Hello,

Our club fits people who have lost both hands below the elbow. We would like you to design a pair of prosthetic arms, right and left, each with a hand that the wearer closes by bending the elbow. Most of our wearers cannot keep a battery charged or pay for repairs. We expect to make 30 pairs a year, each scaled to its wearer. We have a small workshop with plain machines, and volunteers do the repairs with hand tools.

Please draw the first pair for these measures: 180 mm from elbow to wrist, about 170 mm from wrist to middle fingertip, elbow 62 mm across, upper arm 205 to 235 mm round. The elbow must move freely from straight to 120 degrees of bend.

The hand should pick up small things between thumb and fingers, close on a handle, and hold a cup upright in front of the body. It should hold 1.5 kg on a 25 mm rod. An index finger stopped with its knuckle at 45 degrees should still press with 200 N mm about that knuckle. Closing the empty hand should never ask more than 2 N m of the elbow, besides the arm's own weight. When the elbow straightens, the hand should open by itself.

People lean on their hands and tug at doors. Any fingertip should stand 25 N backwards, and the closed hand a pull of 110 N along the arm. An arm should weigh less than 450 g. It is worn all day, indoors and out, up to 40 °C.

A worn finger or other moving part must be replaceable without scrapping anything else, and any slack in the drive must be adjustable while the arm is worn.

Materials and bought parts should stay under 90 euros a pair, since we give the arms away.

Kind regards,
The workshop coordinator

The designer's answer:

**What one bend of the elbow must do**

The elbow is the only source of work, and it has 120° to spend. Cords take that work past the joints to the digits. From the finger geometry I estimate that a pinch takes 13 mm of cord at each digit, a 25 mm rod 18 mm and a fist 24 mm. Anything drawn beyond that must become grip. The load cases are the empty hand at full bend, a cup that stops the digits early, 25 N backwards on a fingertip and 110 N along the arm.

**A lever that draws fast, then hard**

The cords end on a cuff round the upper arm and run to the hand along the forearm. As the elbow bends, the path across it lengthens.

A round pulley is the obvious choice. For a stroke of 27.7 mm in 120° (2.09 rad) it needs a radius of 13.2 mm. It draws only 7 mm in the first 30°, and at the 190 N worked out below it asks 190 × 13.2 = 2.5 N m, which is over the limit.

Instead the cords turn under a grooved saddle, 13 mm behind and 20 mm below the pivot. Their lever arm starts at about 24 mm. From about 60° of bend they lie in a groove under the forearm's outer eye, on an arm of 9.3 mm. The stroke is about 11 mm after 30° and 18 mm after 60°, so the pinch is shut early and the rest of the bend squeezes.

**Cord stretch is the grip**

A stiff cord would stop the elbow as soon as the digits meet, at about 40° of bend. A spring in each line would cure that, but adds parts and length. I use 1 mm braided nylon, which I take to give 1 mm for 3.7 N over its length.

- Empty hand at full bend: three pinching digits stretch their cords 14.7 mm and two in a fist 3.7 mm, together about 190 N. On 9.3 mm that is 1.8 N m.
- Round a cup that stops all digits after 6 mm: 5 × 21.7 × 3.7 = 400 N, or 3.7 N m. Each cord carries 80 N against a rating of 445 N.

**A locked wrist, thumb up**

A moving wrist would fold under the cords. They leave the palm about 22 mm from the wrist's axis, so 400 N makes nearly 9 N m. The palm's two ears therefore sit in C-shaped sockets on the forearm, whose floors butt against the palm's rear face. The wrist's axis is turned 95° from the elbow's. With the forearm level the thumb points up, and a cup stands upright.

**Printed to measure**

Every pair has its own size, so a mould would serve one wearer. Filament printing needs no tooling, which helps the price. PLA is the easiest to print, and begins to soften near 55 °C, above the 40 °C asked for. But a closed car in summer can soften it, so all printed pieces are in ASA, which softens near 100 °C. It needs an enclosed printer, with its harmful fumes led outdoors. Cuff and forearm could be printed flat and bent warm, but that needs a former for each size, so they are printed in their final curve.

Layers part more easily than they tear, and this sets how most pieces lie on the bed:
- Cuff and forearm lie open side up, with layers along the arms. Their cord passages have pointed roofs and print without support, except in the funnels of the forearm's tube.
- Pins are solid and lie on a flat, so layers run along their prongs.
- Links lie on their palm side and fingertips on their backs, with tongues and forks upright.
- The palm stands on its open side, with support under the dome; its cover plate lies flat.

Bores that turn are drilled after printing.

**Fingers that close from the knuckle**

Each finger has a base link, 29 mm between pins, and a tip with a fixed bend of 36°. Links are 15 mm wide on an 18 mm pitch. One 2 mm elastic, tied at about 4 N, opens both joints. It acts on 5.6 mm at the knuckle and 8 mm at the outer joint, while the closing cord passes about 5 mm below both pins. The knuckle starts at 4 × 5.6 / 5 = 4.5 N of cord and the outer joint at 6.4 N, so the knuckle moves first.

With the index stopped at 45° and the elbow at 90°, its cord has (23 − 5) × 3.7 = 67 N. I allow 40% for friction. On an arm of about 7 mm, less the elastic, some 260 N mm remain.

The thumb swings to a stop on its boss, where it meets index and middle finger. Ring and little finger go on to a fist. Bought gel grips cover the three pinching tips.

Steel axles would be stronger than printed snap pins, but need retaining parts. A fingertip pushed back with 25 N, 45 mm from its pin, levers on a stop 7.5 mm above it: 25 × 45 / 7.5 = 150 N. At the knuckle it is worse: 25 × 74 / 7.5 = 250 N. I keep a 5.5 mm printed pin and lay its slit along the load, so that both prongs bear on edge; its strength is still to be tested.

**Hinges whose caps carry the load**

A 7 mm split pin alone would be a poor elbow journal. Each cap therefore has a hub of 11.8 mm, which fills the outer member and sits in the eye. Even with its 7.2 mm bore it has four times the section modulus of a solid 7 mm pin. At 400 N its mean pressure in the eye is 400 / (11.8 × 3.1) = 11 MPa. The pin only keeps the cap in. Caps are printed on their crowns so that the hubs come out round, though side load then bends them across the layers; that stress is still to be worked out. Elbow and wrist use the same pins and caps, eight of each in a pair.

**Cords and their adjustment**

Five cords pass through tunnels in the palm's roof, a tube of 4.6 mm bore on the forearm, round the saddle and through the cuff's crank. They end at three sliding pins in a box on the cuff. Index and middle finger share one line, ring and little finger another; the thumb has its own. Three M3 × 20 screws draw the pins back by up to 7 mm.

**What touches the wearer**

Foam of 2 mm lines cuff and forearm. Two 16 mm hook-and-loop straps close the cuff through wire rings. A wider strap, 50 mm on the right arm and 30 mm on the left, has a 16 mm tongue that threads through slots in the forearm's rims.

**Assembly and repair**

Tips are pinned to links. Index and middle finger go on the palm with one long pin, then ring finger, little finger and thumb. Cords and elastics are tied in the tips, and grips, plate and pad complete the hand. It goes into the forearm, the tensioner slides on to the cuff, and the forearm goes between the cuff's arms. Straps follow, and the cords are tied taut at the tension pins with the arm straight.

For repair, windows in the palm let tweezers squeeze the finger pins' barbs. The hinge pins' barbs lie in open wells in the caps. The palm pad peels off to reach the plate's four screws and the elastics' knots.

**Check against the brief**

- Wearer's measures: met. Elbow to wrist is 180 mm, wrist to fingertip 168 mm of about 170. Between the elbow eyes there are 75 mm, or about 69 mm where the right liner covers the hinge, for an elbow of 62 mm.
- Upper arm 205 to 235 mm: the cuff is 66 mm wide inside its liner and the straps take up the rest; to be tested on wearers.
- Elbow travel to 120°: met by the hinge, which turns from 5° past straight to 120° and has no stop. Round a cup, the full bend takes 3.7 N m, or 3.7 / 0.8 = 4.6 with friction. We ask the club whether that counts as free; if not, each line needs a spring.
- Pinch, handle and upright cup: provided for by the layout; to be tested.
- 1.5 kg on a 25 mm rod: missed below about 105° of bend, where the cords are not tight enough. Beyond that each tip presses with an estimated 4 N; to be tested with the gel grips on. Tighter screws bring the grip earlier, but each millimetre adds 5 × 3.7 × 9.3 = 170 N mm to the elbow effort. A cord lock at the wrist, switched on by a push against the body or the other arm, must keep the grip as the arm is lowered, until a second push frees it, even under load. It must also keep the cords, then up to 24 mm slack at the elbow, from catching or missing their groove; it adds weight and parts.
- 200 N mm at the index knuckle: 260 calculated at 90° of bend with the middle finger stopped too. If it closes on, their shared line may slip and leave (46 − 5 − 13) / 2 × 3.7 = 52 N, or 195 N mm; full bend then gives about 270. To be tested.
- Elbow effort under 2 N m: 1.8 calculated without friction, but likely missed with it; to be tested. If the 40% is lost evenly along the cords, their mean pull is 0.8 of that at the elbow, which makes 1.8 / 0.8 = 2.25. If the test shows more than 2, the screws are set 2 mm slacker. That brings it back to about 1.8, at the cost of grip: the rod is then held 2 / 9.3 rad or 12° later, from about 117° of bend, and the index knuckle keeps 260 − 2 × 3.7 × 0.6 × 7, or about 230 N mm, with the middle finger stopped too; if that closes on, about 240 remain at full bend.
- Opening by itself: to be tested, with the cord lock off. The hand cannot open while the elbow stays bent, which is the price of working it by the elbow alone.
- 25 N on a fingertip: to be tested. The thumb's knuckle pin has the least margin, because the thumb stands aslant of it; its shank and thin prong must be calculated first.
- 110 N pull: missed on a handle, where the fingers open sooner, since only the cords hold them shut. On a 25 mm rod, 24.5 mm below the knuckle pins, it makes 2.7 N m; four cords give 4 × 36 × 9 = 1300 N mm at full bend. So that a tug at a door ends in no fall, the lock must be on and hold 120 N a cord: the pull takes 2700 / (4 × 9) = 75 and a cup brings 80, to which half is added for what is only estimated here. The rest is to be tested, at the wrist collar first.
- Under 450 g: estimated at 310 g an arm, which leaves less than 140 g for the cord lock; to be weighed with it.
- 40 °C all day: to be tested for creep. ASA warps more than PLA and is weaker and less stiff, so fits and pins are to be tested in it too. Outdoors, wet nylon stretches more: grip and slack are to be tested with soaked cords.
- Replaceable moving parts: to be tested. Pins and knots are within reach, but a tight knot may cost its cord or elastic, and peeled foam needs fresh adhesive. We ask the club whether these may count as consumables.
- Adjustable slack: met, 7 mm on each line, by screws that face backward outside the worn cuff.
- 90 euros a pair: not costed. Printing without moulds, and printed pins instead of steel axles, serve it. Filament, bought parts and the lock must be priced.
- 30 pairs a year, each to measure: not shown. Only the first pair is drawn; other sizes and the printing hours are to be worked out. We ask the club whether it has an enclosed printer.

The cup case is the hardest on cuff and tensioner, since nothing but cord stretch limits the pull. Both must be worked out for 400 / 0.8 = 500 N.

Still missing from the model below:
- Needed before release: the cord lock, with its weight and price.
- Needed too: the club's answers on cup effort, consumables and printer.

design.py (build123d, millimetres) builds the pieces and their assembly, and ends with product, the parts list, where each made piece names the folder of its shop programs. Part 1 of 2:

FILE: design.py
"""A right and a left printed arm prosthesis, each closed by the wearer's elbow through five cords."""

import functools
import math
from collections import namedtuple

from build123d import *


RIGHT, LEFT = 1, -1

# Fits of printed pieces
SIDE_PLAY = 0.3
RUN_PLAY = 0.4  # on the diameter of a drilled bore that turns
LOOSE_PLAY = 0.5  # across a bore or guide that runs as printed
PUSH_PLAY = 0.2  # on the diameter of a bore that holds its pin or hub
STOP_GAP = 0.1
LEAD_IN = 0.4

# Snap pins: shank, thickness as it lies on the bed, head, waist (its length takes in the barbs), barbs, slit (at the tips, at its root), and how far the flats and the slit lie off centre.
# A slit in the middle lies along its pin's load, so that both prongs bear on edge.
PinSize = namedtuple("PinSize", "d flat head_w head_h head_l waist waist_l barb_w barb_l slit root slit_l lift aside", defaults=[0, 0])
DIGIT_PIN = PinSize(5.5, 5, 7.2, 5, 1.8, 4.5, 3.8, 5.5, 1.8, 1.6, 0.8, 11.6)
# A finger pushed back draws its tip's pin along the finger with 150 N: the link bears on the round side, and the slit is turned that way
TIP_PIN = DIGIT_PIN._replace(flat=5.2, lift=0.15, head_w=5.6, head_h=6.6, slit=1.3)
# The thumb stands aslant of its pin's head, so that pin bears on a stout shank and catches by one thin prong, toward the back of the hand.
# Its head lies off centre the other way, and seats only so; its wider flats let the prong stand on the bed
THUMB_PIN = DIGIT_PIN._replace(flat=4.5, head_h=4.8, waist=4, slit=0.6, root=0.6, slit_l=9.5, aside=0.9)
THUMB_SEAT = DIGIT_PIN._replace(waist_l=3, aside=THUMB_PIN.aside)  # its throat stands clear of the prong
HINGE_PIN = PinSize(7, 6, 11, 6, 1.4, 7, 0, 8.2, 1.9, 2.4, 2.4, 16.4)  # of elbow and wrist; it only keeps the cap in
BARB_LAND, BARB_LEAD = 0.4, 25
CAP_D, CAP_T, CAP_BEVEL, CAP_WELL = 22, 5, 3, 11.5
EYE_T, ARM_T = 7, 7  # the inner and the outer member of elbow and wrist
# Each cap's hub is the journal: it fills the outer member, sits in the eye and takes all load and knocks off the pin
HUB_BORE, HUB_SEAT, DRILL_POINT = 12, 3.7, 118
HUB_D, HUB_L = HUB_BORE - PUSH_PLAY, STOP_GAP + ARM_T + SIDE_PLAY + HUB_SEAT + STOP_GAP
HINGE_PIN_L = EYE_T + SIDE_PLAY + ARM_T + STOP_GAP + CAP_T

# Cords and elastics
CORD_D, CORD_BORE, CORD_MOUTH = 1, 2.2, 4  # braided nylon of 445 N
BUNDLE_D = 2.7 * CORD_D  # five side by side
ELASTIC_D, ELASTIC_BORE = 2, 2.6  # each is tied a fifth stretched, about 4 N, with its digit on the stops; a fist stretches it by a third more
CORD_FINISH, ELASTIC_FINISH = "#58aebc plastic", "#1e2630 plastic"
CORD_Z = -4.9  # from the pins of a digit

# Base links
FINGER_W, THUMB_W = 15, 17
LINK_L = 29
TONGUE_W, TONGUE_R = 6.4, 5.8
SLOT_W, SLOT_R = TONGUE_W + 2 * SIDE_PLAY, TONGUE_R + 0.7
NOSE_R = 7.5
BELLY_Z = -7  # palm side of palm, links and tips
LINK_BACK = (10.6, 9.6)  # at the knuckle and at the outer joint
SHOULDER_X = 2.5
LIP_X, STOP_X = -2, -6  # faces that stop the knuckle and the outer joint when straight
# The elastic lies in a groove at the knuckle (arm 5.6) and rides over a lobe at the outer joint (arm 8), so the knuckle closes first
ELASTIC_TUNNEL = ((LIP_X, 6.2), (LINK_L + STOP_X, 7.4))
ELASTIC_GROOVE_R, LOBE = 5.9, (0.3, 1.4)
BRIDGE_X = {FINGER_W: NOSE_R + SIDE_PLAY, THUMB_W: 12}  # where the cord enters a link; the thumb's longer arm brings it to its stop as the fingers arrive
BRIDGE_T, CHANNEL_H, CHANNEL_R = 2.2, 2.2, 0.9  # the bridge's ends are quarter rounds, and the channel's floor is rounded across
BELLY_CHAMFER, BELLY_BLEND = 2, 4

# Tips: straight length, bend, bent length, rows (share of the length, width, height, fullness)
TipSize = namedtuple("TipSize", "straight bend bent rows")
FINGER_ROWS = ((0, FINGER_W, 15.5, 4.5), (0.16, FINGER_W, 15.5, 4.5), (0.3, FINGER_W, 15.2, 4), (0.45, 14.6, 14.6, 3.2),
               (0.56, 14.2, 14, 2.8), (0.67, 14, 13, 2.6), (0.82, 14.2, 12, 2.5), (1, 13.6, 11, 2.4))
THUMB_ROWS = ((0, THUMB_W, 15.5, 4.5), (0.16, THUMB_W, 15.5, 4.5), (0.3, 16.6, 15.2, 4), (0.45, 15.6, 14.6, 3.2),
              (0.56, 15.6, 14.2, 2.8), (0.67, 16.4, 13.8, 2.6), (0.82, 17.4, 13.2, 2.5), (1, 16.4, 12, 2.4))
LONG_TIP = TipSize(19, 36, 23, FINGER_ROWS)
SHORT_TIP = TipSize(17, 36, 20, FINGER_ROWS)
THUMB_TIP = TipSize(18, 40, 23, THUMB_ROWS)
TIP_Z, TIP_BEND_R, TIP_DOME = 0.75, 13, 7
NAIL_L, NAIL_SINK, NAIL_R = 17, 0.9, 6
NAIL_GROOVES, NAIL_GROOVE_X, NAIL_PITCH, NAIL_GROOVE_DEPTH = 6, 5.5, 1.5, 0.3
POCKET_W, POCKET_Z, GROOVE_W, GROOVE_Z = 6, -0.5, 3, -2.3
BAR = 2.4  # the bars that elastics and cords are tied to
ELASTIC_BAR, CORD_BAR = (15.5, 3.4), (17, -5.4)
KNOT_L = 7  # from a bar to where its elastic or cord leaves the knot
GEL_T, GEL_RIB, GEL_START = 1.2, 0.7, 8
DOT_D, DOT_T, DOT_TILT = 11, 1, 35

# Palm: x from the wrist pin, y toward the thumb, z out of the back of the hand
FINGER_PITCH = 18
KNUCKLE_X = 94
SETBACK = {"index": 0, "middle": 0, "ring": 5, "little": 12.5}
KNUCKLES = {name: (KNUCKLE_X - back, (1.5 - k) * FINGER_PITCH) for k, (name, back) in enumerate(SETBACK.items())}
TIPS = {"index": SHORT_TIP, "middle": LONG_TIP, "ring": LONG_TIP, "little": SHORT_TIP, "thumb": THUMB_TIP}
KNUCKLE_HALF = 2 * FINGER_PITCH
LONG_PIN_L, SHORT_PIN_L = KNUCKLE_HALF - 0.5, FINGER_PITCH - 0.5
PALM_REAR, NOSE_BEVEL = 10, 0.7
DOME_FOOT = BELLY_Z - 2
# rows: x, little finger's side, thumb's side, crown, fullness, slant
PALM_ROWS = ((PALM_REAR, -37, 37, 28, 3.5, 0), (24, -39.5, 39.5, 28.5, 3.5, 0), (40, -41.5, 41.5, 27.5, 3.4, 0), (54, -41.5, 42.5, 26, 3.3, 2),
             (66, -40, 42, 23.5, 3.3, 5), (77, -37.5, 39.5, 19, 3.5, 9), (85, -36, 37, 13.5, 4, 11), (91, -35.5, 35.5, 8, 5, 11))
HOLLOW_ROWS = ((-6, -31, 31, 22, 3.2, 0), (9, -33, 33, 21.5, 3.2, 0), (24, -36, 36, 21, 3.2, 0), (39, -38, 36, 20.5, 3.1, 0), (51, -38, 35, 18.5, 3, 3),
               (59, -37, 35, 14, 3, 7), (64, -34, 34, 6, 3, 9))
VENT_W = 3
VENTS = (((22, 21), (37, 22.5)), ((23, 10.5), (55, 14.5)), ((24, 0), (56, 0)), ((23, -10.5), (52, -13.5)), ((22, -21), (45, -25)))
TUNNEL_Y = {"index": (15.5, 19.5), "middle": (5.2, 5), "ring": (-5.2, -5), "little": (-15.5, -20)}  # at the rear edge and past the vents
TUNNEL_DEPTH = 2.9
GROOVE_L = {"index": 23, "middle": 17, "ring": 18, "little": 20}  # the elastics' open grooves behind the knuckles
ELASTIC_DIP, KNOT_SEAT_D = 0.35, 5.5  # slope of their holes, and the seats of their knots inside the palm
WRIST_Z, EAR_R, EAR_IN = 2.5, 9.5, 30.5
EAR_CROWN = 1.5  # the ears are so much deeper behind their bores, where a pull bears
THUMB_AT, THUMB_SLANT, THUMB_RAISE = (44.5, 49.5), 42, 46
THUMB_SET = {RIGHT: 0, LEFT: 13}  # the left thumb's stop stands so much further in
THUMB_SHUT = 119  # here a stop holds it against the pads of index and middle finger
BOSS_W, BOSS_BACK, BOSS_X, BOSS_BLEND = 21, 9, (30, 59), 2
THUMB_CORD = ((PALM_REAR, 26), (46, 29.5), (51, 35.5))  # its way in, and the two holes between which it lies open
THUMB_EXIT = ((-15.5, 6), (-15.5, 0), (-13.5, -3.3), (-10.5, -5))  # down through the boss and out behind the pin
THUMB_BAR = (-3.5, 9)
PORT_D = 3
PORTS = (((20, 33.5, 18), (0, 1, 1)), ((64, 41, -2), (0, 1, 0)))  # small holes in the thumb's side: place, direction
BACK_HOLES, BACK_HOLE_D, BACK_HOLE_DEPTH = ((47.5, -5), (75.5, -2.5), (68, -19)), 2.4, 3
WINDOW_TOP, WINDOW_BACK = 4.4, 3.5  # tweezers reach the knuckle pins' barbs through windows in the posts between the fingers
THUMB_MOUTHS = (((44, 29), (0, 0.4, 1)), ((51.2, 36.2), (0, 0.9, 1)))
PLATE_T, PAD_T = 3, 2
PLATE_OUTLINE = ((PALM_REAR, -37), (36, -41.5), (58, -41.5), (71, -36), (68, -25), (77, -16), (75, -8), (83.5, 1), (82, 9), (86, 19), (83, 35), (68, 42),
                 (60, 42.5), (47, 30), (37, 40.5), (PALM_REAR, 37))  # cut back for the full travel of thumb and fingers
MESH_AT, MESH_PITCH, MESH_WEB = (44, 0), 12, 3
PALM_SCREWS = ((20, 29), (20, -29), (75, 18), (69, -14))
PALM_SCREW_D, PALM_SCREW_L, PALM_SCREW_HEAD, PALM_PILOT = 4, 12, 7.5, 3.3

# Forearm: x from the wrist pin, y toward the body, z toward the open side of the elbow
FOREARM_L = 180
WRIST_TURN = 95  # from the elbow's axis to the wrist's
SHELL_T, SHELL_R, REAR_EDGE_R = 3.5, 27, 1
EYE_R, EYE_OUT = 12, 44.5
COLLAR_X, COLLAR_CORNER, COLLAR_STEP = -20, 20, 0.5
COLLAR_EDGE, COLLAR_RADIUS, COLLAR_Y = ((-40, 10), (-14, 17), (-11, 40), (20, 40), (20, 10)), 12, (-45, -8)  # from the side, where the outer rim sweeps up to the upper wrist eye
# Inside the collar a web ties the two wrist eyes together, and a gusset fills the curl under the upper one: along the wrist's axis and outward from it
WEB_X, WEB_EDGE, WEB_RADIUS = 1, 8, 7
GUSSET = ((11, 32), (14, 18), (EAR_IN - SIDE_PLAY - EYE_T, 5), (32, 5), (32, 32))
GUSSET_RUN = ((COLLAR_X + 1, 12), (-7, 0), (WEB_X + 1, 0))
# sections: x, outer and inner wall at the axis, floor, top, flare of the two walls, top corner
ELBOW_SECTION = (-FOREARM_L + 2, -44.2, 44, -34, 44, 2, 2, 14)
MAIN_SECTION = (-166, -42.5, 40, -33.5, 44, 18, 22, 14)
WRIST_SECTION = (PALM_REAR - STOP_GAP, -20, 47, -31, 31, 18, 22, 22)
HAUNCH_SECTION, HAUNCH_END = (MAIN_SECTION[0], -43.6, 42.8, -34, 44, 8, 10, 14), -143  # the wall thickens toward the eyes, which carry the cords' pull
# rims: x, way round from the floor's edge to the outer and to the inner rim
RIMS = ((-190, 57, 63), (-160, 55, 55), (-120, 55, 41), (-80, 56, 27), (-40, 61, 13), (20, 69, -7))
STRAP_SLOT, STRAP_SLOT_PITCH, STRAP_SLOTS, STRAP_SLOT_X, STRAP_SLOT_EDGE = (17, 5), 22, 6, -151, 6
SOCKET_R, SOCKET_FLOOR, SOCKET_BOSS_R = 15, 3, 9
TUBE_D, TUBE_BORE, TUBE_MOUTH, TUBE_OFF = 9.5, 4.6, 7, 3
ROOF_SLOPE = 50  # a lying bore has a pointed roof, and prints without support
TUBE_ENDS = ((-140, 24), (-18, 24))  # x, and how far below the outer rim
LINER_T, LINER_X, LINER_EDGE = 2, (MAIN_SECTION[0], 0), 11
LINER_NOTCH = (-16, 16)  # it clears the lower wrist eye: from this x on, and up to so far round the outer bend
STITCH, STITCH_EDGE, THREAD_D = 4, 3, 0.5
HEEL_R, HEEL_DEPTH, HEEL_ARC = 2, 4, 120  # the round groove under the outer eye, in which the cords lie from 65 degrees to the full bend

# Cuff: from the middle of the elbow's axis
CUFF_X = (-122, -44)
CUFF_R, CUFF_Y, CUFF_Z, CUFF_TOP = 35, 2, -4, 13  # 66 wide inside its liner, for an upper arm of 205 to 235 round
CUFF_T, RAIL_T, RAIL_FOOT = 3, 6.5, -9
CUFF_OUT, CUFF_FLOOR = CUFF_R + RAIL_T, CUFF_Z - CUFF_R - CUFF_T
CUFF_LINER_T = 2
LINER_TAB = ((-30, CUFF_TOP), (-7, 18), (-2, -6), (CUFF_X[1], CUFF_Z))  # on the right arm it runs on to cover the inner hinge
TAB_LEAN = 4  # inward, so that the forearm's rim passes behind it
ARM_IN, ARM_R = EYE_OUT + SIDE_PLAY, 13
CRANK_X = -30
LEVER = ((ARM_R, 0), (11.5, -24), (8, -29), (8, -33), (13, -32), (7, CUFF_FLOOR), (-9, CUFF_FLOOR), (-18, -32), (-24, -18), (CRANK_X - 5, -ARM_R), (CRANK_X - 5, 0))
LEVER_FILLET = 14  # at the lever's rear root
LEVER_SLIT = ((-4.5, -27), (-1, -30.5), (9, -30.5), (9, -32), (-1.5, -32), (-5.5, -28))
SADDLE, SADDLE_R = (-13, -20), 6  # the cords turn under a grooved boss on the lever's inner face, set back from the notch so that its stroke is the hand's
CORD_SAG = 6  # with the elbow past straight they are 2 slack, and hang down to the notch
SADDLE_D, SADDLE_H, SADDLE_GROOVE, SADDLE_ARC = 17, 5.4, 3.4, (160, 235)  # the groove's start and sweep; the boss is solid above it
SADDLE_Y = SADDLE_GROOVE / 2 - ARM_IN
SADDLE_FOOT = ((-3, -5), (3, -5), (3, -13), (-3, -13))  # from its centre: it closes the groove, and keeps slack cords in
BUTTRESS_X, BUTTRESS_Z = -110, (-4, -13, -31)  # it carries the outer arm back along the rail and under the strap, and is a shelf for the tensioner
CRANK_HOLE, CRANK_BORE, CRANK_LIP_R = ((-48, -45, 1), (-33, -40.5, -5.5)), 4, 1.2

# Straps: in the plane across the cuff, from its middle
TAPE_T, TAPE_W, HOOK_T = 1.5, 16, 1
LAYER = TAPE_T + 0.2
STRAP_X = (-107, -59)
STRAP_BAR_T, STRAP_BAR_Z = 3, 6
STRAP_Y = CUFF_R + RAIL_T / 2
LOOP_R = (RAIL_T - TAPE_T) / 2
ARCH_R, ARCH_Z = STRAP_Y + LOOP_R, 9
RING_WIRE, RING_L = 3, 10
TUCK_R = 8  # a folded end turns by this radius to lie against its strap
HOOK_OFF = (TAPE_T + HOOK_T) / 2
# how a strap is set: centre and radius of its arch, the ring's lower bar and slope, angles at which the sewn end tucks in and ends and the pile gives way to hooks, the tail's end.
# The hooks run on through the ring, so they take 20 or more of pile from this setting down to the 93 from bar to bar that the thinnest arm needs
Setting = namedtuple("Setting", "centre r ring slope tuck end pile tail")
SETTINGS = {RIGHT: Setting((0, ARCH_Z), ARCH_R, (-19, 45), 44, 34, 74, 60, (45, 11)), LEFT: Setting((-11, -1), 52.4, (-STRAP_Y, 40), 105, 32, 60, 85, (35.5, 30))}
# A forearm strap starts as a tongue that fits the rim's slots; it lies in the roll's first half turns
Roll = namedtuple("Roll", "width core turns tongue place")
ROLLS = {RIGHT: Roll(50, 3, 7, 7, ((-117, -1, -11.6), (0, 0, -70))), LEFT: Roll(30, 4.5, 9, 6, ((-132, -1, -10.4), (90, 0, 0)))}

# Tensioner: x from its rear face, y and z from its first pin
TENSIONER_X, TENSIONER_L, TENSIONER_WALL, TENSIONER_END = -104, 34, 1.4, 3
TENSION_PIN, TENSION_PIN_L, TENSION_PITCH = 6, 34, 8.5
# The thumb's single cord takes the outer pin, which is pulled most aslant; the ring finger's pin lies under the other two, in line with the crank's hole
TENSION_AXES = {"index": (0, 0), "ring": (0, -TENSION_PITCH), "thumb": (-TENSION_PITCH, 0)}
GUIDE_WEB_SHORT, GUIDE_WEB_RAMP = 4, 1.5  # the upright web ends short of the mouth; the level one, which bears the index pin, runs on to it and ends in ramps
LINE_OF = {"index": "index", "middle": "index", "ring": "ring", "little": "ring", "thumb": "thumb"}
TENSION_EYE, TENSION_EYE_X, TENSION_EYE_R = 2.5, TENSION_PIN_L - 5, 2.5
TENSION_SET = 10  # where the pins' ends stand
TENSION_SCREW_D, TENSION_SCREW_L, TENSION_SCREW_PITCH, TENSION_PILOT = 3, 20, 0.5, 2.5
TENSION_PILOT_L = TENSION_SCREW_L - TENSIONER_END + 2
DOVETAIL_W, DOVETAIL_H, DOVETAIL_LAND, DOVETAIL_X, DOVETAIL_Z = 11, 2.4, 0.6, (-95, -71), 4.5
TENSION_HALF = (TENSION_PIN + LOOSE_PLAY) / 2 + TENSIONER_WALL
TENSIONER_FOOT = TENSION_HALF + DOVETAIL_H
TENSION_AT = (CUFF_Y - CUFF_OUT - STOP_GAP - TENSIONER_FOOT, BUTTRESS_Z[0] + STOP_GAP + TENSION_HALF + TENSION_PITCH)

CUFF_TILT = -5
ELBOW_RANGE = 125  # to 120 of bend. The hinge has no stop: the wearer's elbow ends its travel
RANGE = {"knuckle": 90, "middle joint": 90, "thumb joint": 90}
# the empty hand, shut: first and second joint of each digit. Thumb, index and middle finger pinch, the other two make a fist
CLOSED = {"index": (90, 2), "middle": (90, 4), "ring": (90, 84), "little": (90, 84), "thumb": (THUMB_SHUT - THUMB_RAISE, 2)}
LIES = {RIGHT: ((0, 0, 44.3), (-90, 4.5, 6)), LEFT: ((178, 38, 52.6), (-89, 0, 10))}

# Ratings. The cords are tied taut with the arm straight, at 5 degrees. From there the lever draws 11 at 35 degrees, 18 at 65, 23 at 95 and 27.7 at 125,
# on an arm that falls from 24 to 9.3. A pinch takes 13 of that, a 25 rod 18 and a fist 24; the rest stretches each cord by 3.7 N a mm, which is the grip.
# The empty hand is in its pinch at 43 degrees; its cords carry 120 N at 95 (1.1 N m) and 190 N at 125 (1.8 N m). Round a cup they reach 400 N and 3.7 N m.
# On the rod each cord has 27 N at 110 degrees, and friction leaves 16 to the digit: on an arm of 9, less the elastic, that is 4 N at each tip, and holds the payload.
# A knuckle stopped at 45 degrees has taken 5; at 95 its cord has 65 N, of which 39 give it 260 N mm.
PAYLOAD_KG = 1.5  # on a 25 rod, with the gel grips on
FINGER_BACK_N, PULL_N = 25, 110
KNUCKLE_TRAVEL, KNUCKLE_NMM = 45, 200
GRIP_AT = (68, 0, -24.5)

FROM_X = (Align.MIN, Align.CENTER, Align.CENTER)
FROM_Z = (Align.CENTER, Align.CENTER, Align.MIN)
FROM_XZ = (Align.MIN, Align.CENTER, Align.MIN)
UPWARD = (Align.CENTER, Align.MIN)


# ---------------------------------------------------------------- helpers

def at(side, x=0, y=0, z=0, rx=0, ry=0, rz=0):
    """A place on the right arm, or its mirror image on the left."""
    return Location((x, side * y, z), (side * rx, ry, side * rz))


def polar(r, degrees, centre=(0, 0)):
    return (centre[0] + r * math.cos(math.radians(degrees)), centre[1] + r * math.sin(math.radians(degrees)))


def blend(a, b, share):
    return tuple(p + (q - p) * share for p, q in zip(a, b))


def between(rows, x):
    """The row at x, between the two rows whose first numbers lie on either side of it."""
    a, b = next(pair for pair in zip(rows, rows[1:]) if x <= pair[1][0])
    return blend(a, b, (x - a[0]) / (b[0] - a[0]))


def outline(points, radius=0):
    """A closed polygon, drawn anticlockwise so that it faces up."""
    turning = sum(a[0] * b[1] - b[0] * a[1] for a, b in zip(points, (*points[1:], points[0])))
    face = Face(Wire.make_polygon(points if turning > 0 else points[::-1]))
    return face.fillet_2d(radius, face.vertices()) if radius else face


def reach(degrees, n):
    """The radius of a unit curve between a circle (n = 2) and a square."""
    t = math.radians(degrees)
    return (abs(math.cos(t)) ** n + abs(math.sin(t)) ** n) ** (-1 / n)


def hexagon(d):
    """The section of a lying tunnel, whose pointed roof prints without support."""
    half, ridge = d / 2, d / math.sqrt(2)
    return Wire.make_polygon([(half, ridge - half), (0, ridge), (-half, ridge - half), (-half, half - ridge), (0, -ridge), (half, half - ridge)])


def pipe(points, section):
    """A passage along a smooth line."""
    path, across, rings = Edge.make_spline([Vector(p) for p in points]), Vector(0, 1, 0), []
    steps = max(round(path.length / 4), 4)
    for k in range(steps + 1):
        along = path % (k / steps)
        across = (across - along * across.dot(along)).normalized()
        rings.append(Plane(path @ (k / steps), x_dir=across, z_dir=along).location * section)
    return Solid.make_loft(rings)


def bore(a, b, d):
    a, b = Vector(a), Vector(b)
    return Solid.make_cylinder(d / 2, (b - a).length, Plane(a, z_dir=b - a))


def mouth(place, inward, d):
    """A funnel, d across at the face, over which a cord slides into its passage."""
    inward = Vector(inward).normalized()
    return Solid.make_cone(d / 2 + 0.3, d / 2 - 1.2, 2.5, Plane(Vector(place) - inward * 0.5, z_dir=inward))


def teardrop(d):
    """A round bore under a pointed roof."""
    with BuildSketch() as sketch:
        Circle(d / 2)
        add(outline(((0, 0), polar(d / 2, 90 - ROOF_SLOPE), (0, d / 2 / math.cos(math.radians(ROOF_SLOPE))), polar(d / 2, 90 + ROOF_SLOPE))))
    return sketch.sketch


def upright(a, b):
    """The plane across the line from a to b, with its y upward."""
    along = Vector(b) - Vector(a)
    return Plane(a, x_dir=Vector(0, 0, 1).cross(along), z_dir=along)


def wrap(centre, r, far, way):
    """The angle round a circle at which a taut cord leaves it for a far point: way 1 on a cord that runs anticlockwise to there."""
    toward = math.degrees(math.atan2(far[1] - centre[1], far[0] - centre[0]))
    return toward - way * math.degrees(math.acos(r / math.dist(centre, far)))


def mirrored(part):
    with BuildPart() as left:
        mirror(part, about=Plane.XZ)
    return left.part


# ---------------------------------------------------------------- pins, caps and screws

def snap_pin(size, length):
    """Along x from its keyed head. A digit's pin catches behind a waist, so its barbs pass the running bore without scoring it."""
    bed, barbs = size.lift - size.flat / 2, length - size.barb_l
    with BuildPart() as pin:
        with BuildSketch(Plane.YZ):
            Circle(size.d / 2)
        extrude(amount=barbs)
        if size.waist < size.d:
            with Locations(*[(length - size.waist_l, way * (size.waist + size.d) / 2, 0) for way in (1, -1)]):
                Box(size.waist_l, size.d, size.d, align=FROM_X, mode=Mode.SUBTRACT)
        with BuildSketch(Plane.YZ.offset(barbs)):
            if size.barb_w > size.d:
                SlotOverall(size.barb_w, size.d)
            else:
                Circle(size.d / 2)
        extrude(amount=BARB_LAND)
        extrude(pin.faces().sort_by(Axis.X)[-1], amount=size.barb_l - BARB_LAND, taper=BARB_LEAD)
        if size.aside:  # the stout side has no barb, so ramps behind the waist lead the shank in
            with Locations((barbs, -(size.waist + size.d) / 2, 0)):
                Box(size.barb_l, size.d, size.d, align=FROM_X, mode=Mode.SUBTRACT)
            with BuildSketch(Pos(length - size.waist_l, 0)):
                for way in (1, -1):
                    add(outline((((size.waist - size.d) / 2, way * size.d / 2), (0, way * size.waist / 2), (0, way * size.d / 2))))
            extrude(amount=size.d, both=True, mode=Mode.SUBTRACT)
        with Locations((0, 0, bed)):
            Box(length, 2 * size.d, size.flat + 2 * size.lift, align=FROM_XZ, mode=Mode.INTERSECT)
        with Locations((0, -size.aside / 2, bed)):
            Box(size.head_l - STOP_GAP, size.head_w, size.head_h, align=FROM_XZ)
        with BuildSketch(Pos(0, size.aside)):
            root = length - size.slit_l + size.root / 2
            add(outline(((root, size.root / 2), (length, size.slit / 2), (length, -size.slit / 2), (root, -size.root / 2))))
            with Locations((root, 0)):
                Circle(size.root / 2)
        extrude(amount=size.d, both=True, mode=Mode.SUBTRACT)
    return pin.part


def head_recess(size, way_in):
    with BuildPart() as recess:
        with Locations((-way_in, -size.aside / 2, size.lift - (size.flat + RUN_PLAY) / 2)):
            Box(way_in + size.head_l, size.head_w + RUN_PLAY, size.head_h + RUN_PLAY, align=FROM_XZ)
    return recess.part


def pin_seat(size, length, way_in=3, way_out=3):
    """The room for a digit's pin in its fork: the head's recess, a bore that narrows to the waist with a lead-in, and a well for the barbs."""
    wide, narrow, step = (size.d + PUSH_PLAY) / 2, (size.waist + PUSH_PLAY) / 2, length - size.waist_l
    with BuildPart() as seat:
        with BuildSketch(Plane.YZ):
            Circle(wide)
        extrude(amount=length)
        if size.aside:  # room for the thin prong, so that the grip does not bear on it
            with BuildSketch(Plane.YZ.offset(length / 2)):
                with Locations((size.aside / 2, 0)):
                    SlotCenterToCenter(size.aside, 2 * wide)
            extrude(amount=length / 2)
        with BuildSketch():
            rim = wide + STOP_GAP + size.aside
            for way in (1, -1):
                add(outline(((step + wide - rim, way * rim), (step + wide - narrow, way * narrow), (length, way * narrow), (length, way * rim))))
        extrude(amount=size.d, both=True, mode=Mode.SUBTRACT)
        if size.lift:  # a single flat bears on a flat of the bore
            split(bisect_by=Plane.XY.offset(size.lift - (size.flat + PUSH_PLAY) / 2), keep=Keep.TOP)
        with BuildSketch(Plane.YZ.offset(length - size.barb_l - STOP_GAP)):
            Circle(size.d / 2 + (LOOSE_PLAY if size.aside else SIDE_PLAY))
        extrude(amount=size.barb_l + way_out)
        add(head_recess(size, way_in))
    return seat.part


def hub_seat():
    """The room in an eye: the head's recess, a hole that lets the barbs pass, and the drilled seat of a cap's hub with its lead-in."""
    hole, hub, floor = (HINGE_PIN.barb_w + RUN_PLAY) / 2, HUB_BORE / 2, EYE_T - HUB_SEAT
    ledge = floor - (hub - hole) / math.tan(math.radians(DRILL_POINT / 2))
    with BuildPart() as seat:
        with BuildSketch():
            add(outline(((0, 0), (0, hole), (ledge, hole), (floor, hub), (EYE_T - LEAD_IN, hub), (EYE_T + LEAD_IN, hub + 2 * LEAD_IN), (EYE_T + LEAD_IN, 0))))
        revolve(axis=Axis.X)
        add(head_recess(HINGE_PIN, 8))
    return seat.part


def hub_bore():
    """The bore of an arm or ear, in the frame of its pin, with a lead-in on the cap's side."""
    hub, inner, outer = HUB_BORE / 2, EYE_T, EYE_T + SIDE_PLAY + ARM_T
    with BuildPart() as room:
        with BuildSketch():
            add(outline(((inner, 0), (inner, hub), (outer - LEAD_IN, hub), (outer + LEAD_IN, hub + 2 * LEAD_IN), (outer + LEAD_IN, 0))))
        revolve(axis=Axis.X)
    return room.part


def make_hinge_pin():
    return snap_pin(HINGE_PIN, HINGE_PIN_L)


def make_long_knuckle_pin():
    return snap_pin(DIGIT_PIN, LONG_PIN_L)


def make_short_knuckle_pin():
    return snap_pin(DIGIT_PIN, SHORT_PIN_L)


def make_fingertip_pin():
    return snap_pin(TIP_PIN, FINGER_W)


def make_thumb_knuckle_pin():
    return snap_pin(THUMB_PIN, BOSS_W)


def make_thumb_tip_pin():
    return snap_pin(TIP_PIN, THUMB_W)


def make_cap():
    hole, floor, rim = (HINGE_PIN.d + PUSH_PLAY) / 2, CAP_T - HINGE_PIN.barb_l - STOP_GAP, (CAP_D / 2, 1.2)
    crown, hub, funnel = (CAP_D / 2 - CAP_BEVEL, CAP_T), HUB_D / 2, HINGE_PIN.barb_w / 2
    with BuildPart() as cap:
        with BuildSketch(Plane.XZ):
            with BuildLine():
                Polyline(crown, (CAP_WELL / 2, CAP_T), (CAP_WELL / 2, floor), (hole, floor), (hole, 2 * (funnel - hole) - HUB_L), (funnel, -HUB_L),
                         (hub - SIDE_PLAY, -HUB_L), (hub, SIDE_PLAY - HUB_L), (hub, -LEAD_IN), (hub + LEAD_IN, 0), (CAP_D / 2, 0), rim)
                RadiusArc(rim, crown, -8)
            make_face()
        revolve(axis=Axis.Z)
    return cap.part


def cross_recess(top, span, depth):
    with BuildPart() as recess:
        with Locations(Location((0, 0, top), (0, 0, 0)), Location((0, 0, top), (0, 0, 90))):
            Box(span, span / 4, 2 * depth)
    return recess.part


def make_tension_screw():
    head_d, head_h = 5.6, 2.4  # pan head as ISO 7045
    with BuildPart() as screw:
        Cylinder(head_d / 2, head_h, align=FROM_Z)
        fillet(screw.edges().sort_by(Axis.Z)[-1], 1.2)
        with BuildSketch():
            Circle(TENSION_SCREW_D / 2)
        extrude(amount=-TENSION_SCREW_L)
        chamfer(screw.edges().sort_by(Axis.Z)[0], LEAD_IN)
        add(cross_recess(head_h, 3, 1.5), mode=Mode.SUBTRACT)
    return screw.part


def make_palm_screw():
    cone = (PALM_SCREW_HEAD - PALM_SCREW_D) / 2
    with BuildPart() as screw:
        with BuildSketch(Plane.XZ):
            add(outline(((0, 0), (PALM_SCREW_HEAD / 2, 0), (PALM_SCREW_D / 2, -cone), (PALM_SCREW_D / 2, 0.5 - PALM_SCREW_L), (PALM_SCREW_D / 2 - 0.5, -PALM_SCREW_L), (0, -PALM_SCREW_L))))
        revolve(axis=Axis.Z)
        add(cross_recess(0, 4, 1.6), mode=Mode.SUBTRACT)
    return screw.part


# ---------------------------------------------------------------- digits: x along, y across, z out of the back

def cord_channel(width):
    """Grooves under the two tongues, and between them a tunnel over the bridge."""
    rear, front, floor = BRIDGE_X[width], LINK_L - NOSE_R - SIDE_PLAY, BELLY_Z + BRIDGE_T
    groove, roof, low = CORD_Z + CORD_D, floor + CHANNEL_H, BELLY_Z - 3
    with BuildPart() as channel:
        with BuildSketch(Plane.XZ) as profile:
            add(outline(((-NOSE_R, groove), (rear - 4, groove), (rear - 1, roof), (front + 1, roof), (front + 4, groove), (LINK_L + NOSE_R, groove),
                         (LINK_L + NOSE_R, low), (front, low), (front, floor), (rear, floor), (rear, low), (-NOSE_R, low))))
            fillet(profile.vertices().filter_by(lambda v: abs(v.Y - floor) < 0.01), BRIDGE_T)
        extrude(amount=CORD_BORE / 2, both=True)
        fillet(channel.edges().filter_by(lambda e: abs(e.center().Y) > 0.1 and rear - 0.1 < e.center().X < front + 0.1 and e.center().Z < floor + 0.1), CHANNEL_R)
    return channel.part


def base_link(width):
    gap, lip_top = NOSE_R + SIDE_PLAY, LINK_BACK[0] - 0.5
    with BuildPart() as link:
        for x, back in zip((SHOULDER_X, LINK_L + STOP_X - STOP_GAP), LINK_BACK):
            with BuildSketch(Plane.YZ.offset(x)) as section:
                with Locations((0, BELLY_Z)):
                    Rectangle(width, back - BELLY_Z, align=UPWARD)
                fillet(section.vertices().group_by(Axis.Y)[-1], 5.5)
                chamfer(section.vertices().group_by(Axis.Y)[0], BELLY_CHAMFER)
                fillet(section.vertices().group_by(Axis.Y)[1], BELLY_BLEND)
        loft()
        with BuildSketch(Plane.XZ):  # room for the two forks
            with Locations((0, 0), (LINK_L, 0)):
                Circle(gap)
                Rectangle(2 * gap, 10, align=(Align.CENTER, Align.MAX))
        extrude(amount=width, both=True, mode=Mode.SUBTRACT)
        with BuildSketch(Plane.XZ):  # tongues, the elastic's lobe, and the lip that stops the knuckle
            SlotCenterPoint((LINK_L / 2, 0), (0, 0), 2 * TONGUE_R)
            with Locations((LINK_L + LOBE[0], LOBE[1])):
                Circle(TONGUE_R)
            add(outline(((LIP_X, 0), (10, 0), (10, lip_top - 1), (SHOULDER_X, lip_top), (LIP_X, lip_top))))
        extrude(amount=TONGUE_W / 2, both=True)
        with Locations(*[Location((x, way * TONGUE_W / 2, 0), (-90 * way, 0, 0)) for x in (0, LINK_L) for way in (1, -1)]):
            CounterSinkHole((DIGIT_PIN.d + RUN_PLAY) / 2, (DIGIT_PIN.d + RUN_PLAY) / 2 + LEAD_IN, TONGUE_W / 2, 90)
        rear, front = ((x, 0, z) for x, z in ELASTIC_TUNNEL)
        add(bore(blend(rear, front, -0.15), blend(rear, front, 1.02), ELASTIC_BORE), mode=Mode.SUBTRACT)
        with BuildSketch(Plane.YZ):  # the elastic's groove round the knuckle's tongue
            with Locations((0, ELASTIC_GROOVE_R)):
                Circle(ELASTIC_BORE / 2 - 0.1)
        revolve(axis=Axis((0, 0, 0), (0, -1, 0)), revolution_arc=105, mode=Mode.SUBTRACT)
        add(cord_channel(width), mode=Mode.SUBTRACT)
    return link.part


def make_finger_link():
    return base_link(FINGER_W)


def make_thumb_link():
    return base_link(THUMB_W)


def tip_length(size):
    return size.straight + math.radians(size.bend) * TIP_BEND_R + size.bent


def tip_place(size, s):
    """The place s along a tip's bent middle line, with x along that line."""
    arc = math.radians(size.bend) * TIP_BEND_R
    turn = min(max(s - size.straight, 0), arc) / TIP_BEND_R
    bend = Location((min(s, size.straight) + TIP_BEND_R * math.sin(turn), 0, TIP_Z - TIP_BEND_R * (1 - math.cos(turn))), (0, math.degrees(turn), 0))
    return bend * Pos(max(s - size.straight - arc, 0), 0, 0)


def tip_section(width, height, n, rib=None):
    """Round the section from the nail; every other point of the pad stands out by rib."""
    count = 24 if rib is None else 40
    points = []
    for k in range(count):
        angle = 360 * k / count
        y, z = polar(reach(angle, n), 90 + angle)
        out = rib * (k % 2 == 0 and abs(angle - 180) < 60) if rib else 0
        points.append((0, y * (width / 2 + out), z * (height / 2 + out)))
    return Wire([Edge.make_spline(points, periodic=True, parameters=list(range(count + 1)))])


@functools.cache
def tip_body(size, grow=0.0, ribbed=False):
    first, last = -NOSE_R - 1, tip_length(size) - TIP_DOME
    rows = []
    for k in range(17):  # a loft is smooth only through evenly spaced sections
        share, w, h, n = between(size.rows, k / 16)
        rows.append((first + share * (last - first), w + 2 * grow, h + 2 * grow, n, GEL_RIB * min(max(5 * share - 3.3, 0), 1)))
    _, w, h, n, rib = rows[-1]
    for a in map(math.radians, (21, 42, 62, 80)):  # the domed end
        rows.append((last + (TIP_DOME + grow) * math.sin(a), w * math.cos(a), h * math.cos(a), n, rib * math.cos(a) ** 2))
    return Solid.make_loft([tip_place(size, s) * tip_section(w, h, n, rib if ribbed else None) for s, w, h, n, rib in rows])


def tip_pin_place(size):
    """With the pin's flat toward the knuckle."""
    return Location((0, size.rows[0][1] / 2, 0), (0, 0, -90)) * Rot(-90, 0, 0)


def tip(size):
    width, pocket_end = size.rows[0][1], size.straight + 5
    with BuildPart() as room:
        with BuildSketch(Plane.XZ):  # round cheeks, with a corner that stops the joint when straight
            add(outline(((-12, -12), (-2, -12), (-2, BELLY_Z + 0.5), (STOP_X, 0), (STOP_X, 12), (-12, 12))))
            Circle(NOSE_R, mode=Mode.SUBTRACT)
        extrude(amount=width, both=True)
        with Locations((-NOSE_R - 1, 0, 0)):  # the fork
            Box(NOSE_R + 1 + SLOT_R, SLOT_W, 30, align=FROM_X)
        with BuildSketch(Plane.XY.offset(POCKET_Z)):  # the elastic's pocket
            SlotCenterPoint((pocket_end / 2, 0), (pocket_end - POCKET_W / 2, 0), POCKET_W)
        extrude(amount=12)
        with Locations((0, 0, GROOVE_Z)):  # the cord's groove
            Box(pocket_end - 1, GROOVE_W, 10, align=(Align.MIN, Align.CENTER, Align.MAX))
        with BuildSketch(Plane.XZ):  # a bar is left across each
            with Locations(ELASTIC_BAR, CORD_BAR):
                Circle(BAR / 2)
        extrude(amount=POCKET_W, both=True, mode=Mode.SUBTRACT)
        add(tip_pin_place(size) * pin_seat(TIP_PIN, width))
    with BuildPart() as nail:  # a flat that runs out at the end, with grooves across it
        with BuildSketch(Plane.XZ):
            with Locations((tip_length(size) - NAIL_L, size.rows[-1][2] / 2 - NAIL_SINK)):
                RectangleRounded(2 * NAIL_L, 3 * NAIL_R, NAIL_R, align=(Align.MIN, Align.MIN))
                with Locations(*[(NAIL_GROOVE_X + k * NAIL_PITCH, NAIL_GROOVE_DEPTH) for k in range(NAIL_GROOVES)]):
                    RegularPolygon(2 * NAIL_GROOVE_DEPTH, 4)
        extrude(amount=width, both=True)
    with BuildPart() as piece:
        add(tip_body(size))
        add([room.part, tip_place(size, tip_length(size)) * Pos(-tip_length(size), 0, 0) * nail.part], mode=Mode.SUBTRACT)
    return piece.part


def make_long_fingertip():
    return tip(LONG_TIP)


def make_short_fingertip():
    return tip(SHORT_TIP)


def make_thumb_tip():
    return tip(THUMB_TIP)


def gel_grip(size):
    """A bought sleeve as it sits on its tip: ribs on the pad, windows at nail, joint and cord."""
    nail = (tip_place(size, tip_length(size) - 6) * Pos(0, 0, 7.4)).position
    with BuildSketch(Plane.XZ) as windows:
        with Locations((GEL_START, 0)):
            Rectangle(30, 40, align=(Align.MAX, Align.CENTER))
        with Locations((size.straight + 4, 7.5)):
            Ellipse(size.straight / 2 - 1.5, 7, rotation=-10)
        with Locations((size.straight - 1, -8)):
            Ellipse(4.5, 4)
        with Locations((nail.X, nail.Z)):
            RectangleRounded(21, 10, 4, rotation=-size.bend - 5)
    with BuildPart() as grip:
        add(tip_body(size, GEL_T, ribbed=True))
        extrude(windows.sketch, amount=THUMB_W, both=True, mode=Mode.SUBTRACT)
        add(tip_body(size), mode=Mode.SUBTRACT)
    return grip.part


def make_long_grip():
    return gel_grip(LONG_TIP)


def make_short_grip():
    return gel_grip(SHORT_TIP)


def make_thumb_grip():
    return gel_grip(THUMB_TIP)


def dot_place(size):
    """At the middle of a tip's domed end, with z through the middle of its dot."""
    return tip_place(size, tip_length(size) - TIP_DOME) * Rot(0, 180 - DOT_TILT, 0)


def make_tip_pad():
    """A bought dot, as it lies on the curve of a fingertip."""
    to_dot = dot_place(SHORT_TIP).inverse()
    with BuildPart() as pad:
        Cylinder(DOT_D / 2, 12, align=FROM_Z)
        add(to_dot * tip_body(SHORT_TIP, DOT_T), mode=Mode.INTERSECT)
        add(to_dot * tip_body(SHORT_TIP), mode=Mode.SUBTRACT)
    return pad.part


def knot(d, hitches):
    """A loop round a bar at the origin, and hitches along the standing part, which leaves toward -x."""
    loop = BAR / 2 + d / 2
    with BuildPart() as tied:
        Torus(loop, d / 2, rotation=(90, 0, 0))
        add(bore((-loop - 0.1 * d, 0, 0), (-KNOT_L, 0, 0), 0.8 * d))
        with Locations(*[Location((0.6 * d - KNOT_L + 0.85 * d * k, 0, 0), (0, 90, 0)) for k in range(hitches)]):
            Torus(0.7 * d, d / 2)
    return tied.part


def make_elastic_knot():
    return knot(ELASTIC_D, 2)


def make_cord_knot():
    return knot(CORD_D, 4)


def make_stopper_knot():
    with BuildPart() as tied:
        Cylinder(0.4 * ELASTIC_D, 2.5 * ELASTIC_D, align=FROM_Z)
        with Locations((0, 0, 0.5 * ELASTIC_D), (0, 0, 1.35 * ELASTIC_D)):
            Torus(0.7 * ELASTIC_D, ELASTIC_D / 2)
    return tied.part


# ---------------------------------------------------------------- palm

def arch(x, y0, y1, crown, n, slant, foot=DOME_FOOT):
    """A section of the palm: an arch on a flat foot."""
    unit = [polar(reach(a, n), a) for a in range(0, 181, 15)]
    across = [((y0 + y1) / 2 + (y1 - y0) / 2 * u, foot + (crown - foot) * v) for u, v in unit]
    points = [Vector(x + y * math.tan(math.radians(slant)), y, z) for y, z in across]
    return Wire([Edge.make_spline(points, parameters=list(range(len(points)))), Edge.make_line(points[-1], points[0])])


@functools.cache
def dome():
    return Solid.make_loft([arch(*row) for row in PALM_ROWS])


@functools.cache
def hollow():
    return Solid.make_loft([arch(*row, DOME_FOOT - 1) for row in HOLLOW_ROWS])


def on_dome(x, y, under=0.0):
    """The point on the back of the palm above x, y, or so far under it."""
    plumb = Axis((max(x, PALM_REAR + STOP_GAP), y, 0), (0, 0, 1))
    return (x, y, max(p.Z for p, _ in dome().find_intersection_points(plumb)) - under)


def thumb_root(side=RIGHT):
    """On the thumb's first pin: x outward in the plane of the palm, y along the pin."""
    return at(side, *THUMB_AT, rz=90 + THUMB_SLANT)


def knuckle_pins(side=RIGHT):
    """The long pin, the ring finger's, the little finger's and the thumb's."""
    return (at(side, KNUCKLE_X, KNUCKLE_HALF, rz=-90) * Rot(90, 0, 0),
            at(side, KNUCKLES["ring"][0], -FINGER_PITCH, rz=90) * Rot(90, 0, 0),
            at(side, KNUCKLES["little"][0], -KNUCKLE_HALF, rz=90) * Rot(90, 0, 0),
            thumb_root(side) * at(side, y=-BOSS_W / 2, rz=90) * Rot(90, 0, 0))


def ear_pins(side=RIGHT):
    """The wrist's two pins, each with its slit along the hand."""
    return [at(side, 0, way * (EAR_IN - SIDE_PLAY - EYE_T), WRIST_Z, rz=90 * way) * Rot(90, 0, 0) for way in (1, -1)]


@functools.cache
def cord_way(name):
    """A cord's tunnel from the palm's rear edge, under the roof and down to the palm side of its knuckle."""
    if name == "thumb":
        (x0, y0), (x1, y1), (x2, y2) = THUMB_CORD
        exit_way = [tuple((thumb_root() * Pos(u, 0, z)).position) for u, z in THUMB_EXIT]
        roof = [on_dome(x, y, TUNNEL_DEPTH + 0.4) for x, y in ((x0 - 1, y0), (25, y0 + 0.5), (x1 - 7, y0 + 1.5))]
        return [*roof, on_dome(x1, y1, 0.8), on_dome((x1 + x2) / 2 + 0.5, (y1 + y2) / 2, 0), on_dome(x2, y2, 2.5), *exit_way]
    (x, y), (rear, front) = KNUCKLES[name], TUNNEL_Y[name]
    roof = [on_dome(*blend((PALM_REAR - 1, rear), (x - 33, front), k / 3), TUNNEL_DEPTH) for k in range(4)]
    return [*roof, on_dome(x - 23, front + 0.15 * (y - front), 8), (x - 17, front + 0.6 * (y - front), 4), (x - 12, y, -3), (x - 6.5, y, CORD_Z)]


@functools.cache
def elastic_way(name):
    """An elastic's way from its knot inside the palm, through a straight hole and along a groove, to its knuckle."""
    x, y = KNUCKLES[name]
    hole = Vector(on_dome(x - GROOVE_L[name], y, 2.4))
    inward = Axis(hole, (-1, 0, -ELASTIC_DIP))
    inside = min((p for p, _ in hollow().find_intersection_points(inward)), key=lambda p: (p - hole).length)
    return [tuple(inside), tuple(hole), on_dome(x - GROOVE_L[name] / 2 - 2, y, 1.8), (x + LIP_X - 2, y, ELASTIC_TUNNEL[0][1] + 0.7)]


def knot_seat(name):
    """A niche inside the palm, open downward, with a flat face for an elastic's knot."""
    knot_at, hole = map(Vector, elastic_way(name)[:2])
    with BuildPart() as niche:
        with BuildSketch(Plane(knot_at, x_dir=(0, -1, 0), z_dir=knot_at - hole)):
            Circle(KNOT_SEAT_D / 2)
            Rectangle(KNOT_SEAT_D, 10, align=(Align.CENTER, Align.MAX))
        extrude(amount=16)
    return niche.part


def knuckle_nose(name):
    """The round nose of a fork; the two at the sides of the hand have a bevelled rim."""
    x, y = KNUCKLES[name]
    with BuildPart() as nose:
        with Locations(Location((x, y, 0), (90, 0, 0))):
            Cylinder(NOSE_R, FINGER_PITCH)
        if name in ("index", "little"):
            chamfer(nose.faces().sort_by(Axis.Y)[-1 if y > 0 else 0].edges(), NOSE_BEVEL)
    return nose.part


def knuckle_slot():
    """The room for a link's tongue; the face at LIP_X stops its lip."""
    with BuildPart() as slot:
        with BuildSketch(Plane.XZ):
            Circle(SLOT_R)
            add(outline(((LIP_X - STOP_GAP, 0), (LIP_X - STOP_GAP, 16), (16, 16), (16, -12), (-8, -12), (-8, -2))))
        extrude(amount=SLOT_W / 2, both=True)
    return slot.part


def finger_room(name):
    """The slot for a finger's tongue, its elastic's groove, and a cross notch for the hook that ties it."""
    (x, y), way = KNUCKLES[name], elastic_way(name)
    floor = [(px, pz - ELASTIC_BORE / 2 - 0.3) for px, _, pz in way[1:]]
    with BuildPart() as room:
        add(Pos(x, y) * knuckle_slot())
        with BuildSketch(Plane.XZ.offset(-y)):
            add(outline((*floor, (floor[-1][0], 0), (x, 0), (x, 30), (floor[0][0], 30))))
        extrude(amount=GROOVE_W / 2, both=True)
        with BuildSketch(Plane.XZ.offset(-y - SLOT_W / 2)):
            with Locations((x - 8, NOSE_R + 1)):
                add(outline(((-1.5, 0), (1.5, 0), (1.5, 1), (10, 5), (-1.5, 12))))
        extrude(amount=2 * SLOT_W if name == "little" else SLOT_W)  # the last one runs out at the side
    return room.part


def barb_windows():
    """Open to the palm side and to the front: one over the long pin's and the ring finger's barbs, one over the little finger's."""
    well = DIGIT_PIN.barb_l + STOP_GAP
    spans = {"ring": (SHORT_PIN_L - FINGER_PITCH - well, KNUCKLE_HALF - LONG_PIN_L + well), "little": (SHORT_PIN_L - KNUCKLE_HALF - well, -FINGER_PITCH)}
    with BuildPart() as windows:
        with BuildSketch(Plane.XY.offset(WINDOW_TOP)):
            for name, (y0, y1) in spans.items():
                with Locations((KNUCKLES[name][0] - WINDOW_BACK, y0)):
                    Rectangle(FINGER_PITCH, y1 - y0, align=(Align.MIN, Align.MIN))
        extrude(amount=DOME_FOOT - WINDOW_TOP)
    return windows.part.solids()

def thumb_room(side):
    """The slot for the thumb's tongue, the sweep of its link up to the stop, and the pocket with its elastic's bar."""
    gap = NOSE_R + SIDE_PLAY
    with BuildPart() as room:
        with BuildSketch(Plane.XZ):
            with Locations(Rot(0, 0, -THUMB_SHUT)):
                add(outline(((gap - STOP_GAP, BELLY_Z - STOP_GAP), (20, BELLY_Z - STOP_GAP), (20, 6), (gap - STOP_GAP, 6))))
        extrude(amount=THUMB_W / 2 + SIDE_PLAY, both=True)
        with BuildSketch(Plane.XZ):  # the tongue's slot, from the face that stops the lip to where the tongue lies when shut
            Circle(SLOT_R)
            with Locations(Rot(0, 0, -THUMB_RAISE - THUMB_SET[side]) * Pos(LIP_X - STOP_GAP, 0), Rot(0, 0, -THUMB_SHUT) * Pos(0, -SLOT_R)):
                Rectangle(20, 20, align=(Align.MIN, Align.MIN))
        extrude(amount=SLOT_W / 2, both=True)
        with BuildSketch(Plane.XZ):  # the cord's way out
            add(outline(((0, 0), (-14, -4), (-14, -12), (0, -12))))
        extrude(amount=GROOVE_W / 2, both=True)
        with BuildSketch(Plane.XZ):
            add(outline(((THUMB_BAR[0] - 4.5, THUMB_BAR[1] - 3.6), (THUMB_BAR[0] - 1.5, THUMB_BAR[1] - 3.6), (0, 0), (7, 2), (7, 16), (THUMB_BAR[0] - 4.5, 16))))
            with Locations(THUMB_BAR):
                Circle(BAR / 2, mode=Mode.SUBTRACT)
        extrude(amount=GROOVE_W / 2, both=True)
    return thumb_root() * room.part


def thumb_boss():
    with BuildPart() as boss:
        with BuildSketch(Plane.XZ) as flank:
            add(outline(((-26, BELLY_Z - 1), (NOSE_R - 1, BELLY_Z - 1), (NOSE_R - 1, BOSS_BACK), (-26, BOSS_BACK + 6))))
            fillet(flank.vertices().group_by(Axis.X)[-1].sort_by(Axis.Y)[-1], 3.5)
            fillet(flank.vertices().group_by(Axis.X)[-1].sort_by(Axis.Y)[0], NOSE_R)
        extrude(amount=BOSS_W / 2, both=True)
        fillet(boss.edges().filter_by(GeomType.LINE).group_by(lambda e: round(e.center().Z, 1))[-2], 3)
    return (thumb_root() * boss.part) & Solid.make_box(BOSS_X[1] - BOSS_X[0], 80, 50).moved(Pos(BOSS_X[0], 0, -20))


def palm_shell(side):
    """As on a right hand; the thumb's stop is that side's."""
    (first_x, _), *_, (last_x, _) = KNUCKLES.values()
    with BuildPart() as front:  # the dome slopes down to the line of the knuckles, and ends at each finger's pin
        for x, y in ((first_x, 2.5 * FINGER_PITCH), *KNUCKLES.values(), (last_x, -2.5 * FINGER_PITCH)):
            with BuildSketch(Plane.XZ.offset(-y)):
                add(outline(((x, NOSE_R - 0.5), (x + 30, NOSE_R - 0.5), (x + 30, 27), (x - 21, 27))))
        loft()
        for name, (x, y) in KNUCKLES.items():
            beyond = 0 if name in ("middle", "ring") else math.copysign(5, y)
            with Locations((x + STOP_GAP, y + beyond, 0)):
                Box(25, FINGER_PITCH + 2 * abs(beyond), 30, align=FROM_X)
    with BuildPart() as palm:
        add(dome())
        add(front.part, mode=Mode.SUBTRACT)
        add([knuckle_nose(name) for name in KNUCKLES])
        with Locations((KNUCKLES["ring"][0] - (DIGIT_PIN.flat + RUN_PLAY) / 2, KNUCKLES["little"][1] - 1, 0)):  # a flat lets the ring finger's pin pass
            Box(NOSE_R, FINGER_PITCH + 2, 2 * NOSE_R, align=FROM_X, mode=Mode.SUBTRACT)
        add(thumb_boss())
        fillet(palm.edges().filter_by(GeomType.BSPLINE).sort_by_distance((BOSS_X[1], PALM_ROWS[3][2], 0))[0], BOSS_BLEND)
        add(hollow(), mode=Mode.SUBTRACT)
        with BuildSketch(Plane.XY.offset(DOME_FOOT + 1)):  # screw bosses against the side walls
            for x, y in PALM_SCREWS[:2]:
                with Locations((x, y + math.copysign(1.5, y))):
                    SlotOverall(12, 9, rotation=90)
        extrude(amount=14)
        split(bisect_by=Plane.XY.offset(BELLY_Z), keep=Keep.TOP)

        with BuildSketch(Plane.XZ.offset(EAR_IN), Plane.XZ.offset(-EAR_IN - ARM_T)):  # wrist ears
            with Locations((-EAR_CROWN, WRIST_Z)):
                Circle(EAR_R)
                Rectangle(EAR_CROWN + PALM_REAR + 14, 2 * EAR_R, align=(Align.MIN, Align.CENTER))
        extrude(amount=ARM_T)
        add([place * hub_bore() for place in ear_pins()], mode=Mode.SUBTRACT)
        with BuildSketch(Plane.XZ.offset(EAR_IN), Plane.XZ.offset(-EAR_IN - ARM_T)):  # their bores' roofs print as short bridges
            with Locations((0, WRIST_Z)):
                add(teardrop(HUB_BORE))
                Rectangle(HUB_BORE, HUB_BORE, mode=Mode.INTERSECT)
        extrude(amount=ARM_T, mode=Mode.SUBTRACT)

        with BuildSketch():
            for a, b in VENTS:
                with Locations(blend(a, b, 0.5)):
                    RectangleRounded(math.dist(a, b) + VENT_W / 2, VENT_W, 0.4, rotation=math.degrees(math.atan2(b[1] - a[1], b[0] - a[0])))
        extrude(amount=40, mode=Mode.SUBTRACT)

        add([*map(finger_room, KNUCKLES), thumb_room(side)], mode=Mode.SUBTRACT)
        elastics = [bore(blend(a, b, -0.2), blend(a, b, 1.1), ELASTIC_BORE + RUN_PLAY / 2) for a, b, _, _ in map(elastic_way, KNUCKLES)]
        add([*elastics, *map(knot_seat, KNUCKLES), *[pipe(cord_way(name), hexagon(CORD_BORE)) for name in TIPS]], mode=Mode.SUBTRACT)

        lengths, ways_in, ways_out = (LONG_PIN_L, SHORT_PIN_L, SHORT_PIN_L, BOSS_W), (6, 3, 6, 3), (0.3, 0.3, 0.3, 3)
        seats = [place * pin_seat(*sizes) for place, *sizes in zip(knuckle_pins(), (DIGIT_PIN, DIGIT_PIN, DIGIT_PIN, THUMB_SEAT), lengths, ways_in, ways_out)]
        ports = [bore(Vector(p) - Vector(way) * 10, Vector(p) + Vector(way) * 3, PORT_D) for p, way in PORTS]
        ports += [bore(Vector(on_dome(*p)) - Vector(way) * 2, Vector(on_dome(*p)) + Vector(way) * 2, PORT_D + 0.5) for p, way in THUMB_MOUTHS]
        ports += [mouth(Vector(cord_way(name)[0]) + (1, 0, 0), (1, 0, 0), CORD_MOUTH) for name in TIPS]
        pilots = [bore((x, y, DOME_FOOT), (x, y, BELLY_Z + PALM_SCREW_L - PLATE_T + 1.5), PALM_PILOT) for x, y in PALM_SCREWS]
        ports += [bore(on_dome(x, y, BACK_HOLE_DEPTH), on_dome(x, y, -3), BACK_HOLE_D) for x, y in BACK_HOLES]
        add([*seats, *ports, *pilots], mode=Mode.SUBTRACT)
        add(barb_windows(), mode=Mode.SUBTRACT)
    return palm.part


def make_right_palm():
    return palm_shell(RIGHT)


def make_left_palm():
    return mirrored(palm_shell(LEFT))


@functools.cache
def make_right_palm_plate():
    with BuildPart() as plate:
        with BuildSketch():
            add(outline(PLATE_OUTLINE, 3))
            with Locations(MESH_AT):
                with HexLocations(MESH_PITCH / 2, 4, 5):
                    RegularPolygon((MESH_PITCH - MESH_WEB) / 2, 6, major_radius=False, mode=Mode.SUBTRACT)
        extrude(amount=PLATE_T)
        with Locations(*[Location((x, y, 0), (180, 0, 0)) for x, y in PALM_SCREWS]):
            CounterSinkHole(PALM_SCREW_D / 2 + 0.25, PALM_SCREW_HEAD / 2, counter_sink_angle=90)
    return plate.part


def make_left_palm_plate():
    return mirrored(make_right_palm_plate())


def make_palm_pad():
    with BuildPart() as pad:
        with BuildSketch():
            add(outline(PLATE_OUTLINE, 3))
        extrude(amount=PAD_T)
    return pad.part


# ---------------------------------------------------------------- forearm

def section_at(x):
    row = blend(MAIN_SECTION, WRIST_SECTION, (x - MAIN_SECTION[0]) / (WRIST_SECTION[0] - MAIN_SECTION[0]))
    return (*row[:-1], MAIN_SECTION[-1])


def collar_at(x):
    return (*section_at(x)[:-1], between(((COLLAR_X, COLLAR_CORNER), (PALM_REAR + 1, WRIST_SECTION[-1])), x)[1])


def shell_section(row, inset=0.0):
    x, outer, inner, floor, top, *flares, corner = row

    def wall(way, z):
        flare = math.radians(flares[way > 0])
        return ((inner if way > 0 else outer) + way * (z * math.tan(flare) - inset / math.cos(flare)), z)

    points = (wall(-1, floor + inset), wall(1, floor + inset), wall(1, top - inset), wall(-1, top - inset))
    face = outline(points)
    for point, radius in zip(points, (SHELL_R, SHELL_R, corner, corner)):
        face = face.fillet_2d(radius - inset, [face.vertices().sort_by_distance(point)[0]])
    return Plane.YZ.offset(x).location * face


def floor_edge(x, way):
    _, outer, inner, floor, _, *flares, _ = section_at(x)
    flare = math.radians(flares[way > 0])
    return (inner if way > 0 else outer) + way * (floor * math.tan(flare) - SHELL_R * math.tan(math.pi / 4 - flare / 2))


def round_wall(x, way, run):
    """The point on the shell's outer face so far round from the floor's outer (-1) or inner (1) edge, and the face's normal."""
    floor_w = floor_edge(x, 1) - floor_edge(x, -1)
    if run < -floor_w:
        return round_wall(x, -way, -run - floor_w)
    _, _, _, floor, _, *flares, _ = section_at(x)
    turn = min(max(run / SHELL_R, 0), math.radians(90 - flares[way > 0]))
    normal, onward = Vector(0, way * math.sin(turn), -math.cos(turn)), Vector(0, way * math.cos(turn), math.sin(turn))
    return Vector(x, floor_edge(x, way), floor + SHELL_R) + normal * SHELL_R + onward * (run - SHELL_R * turn), normal
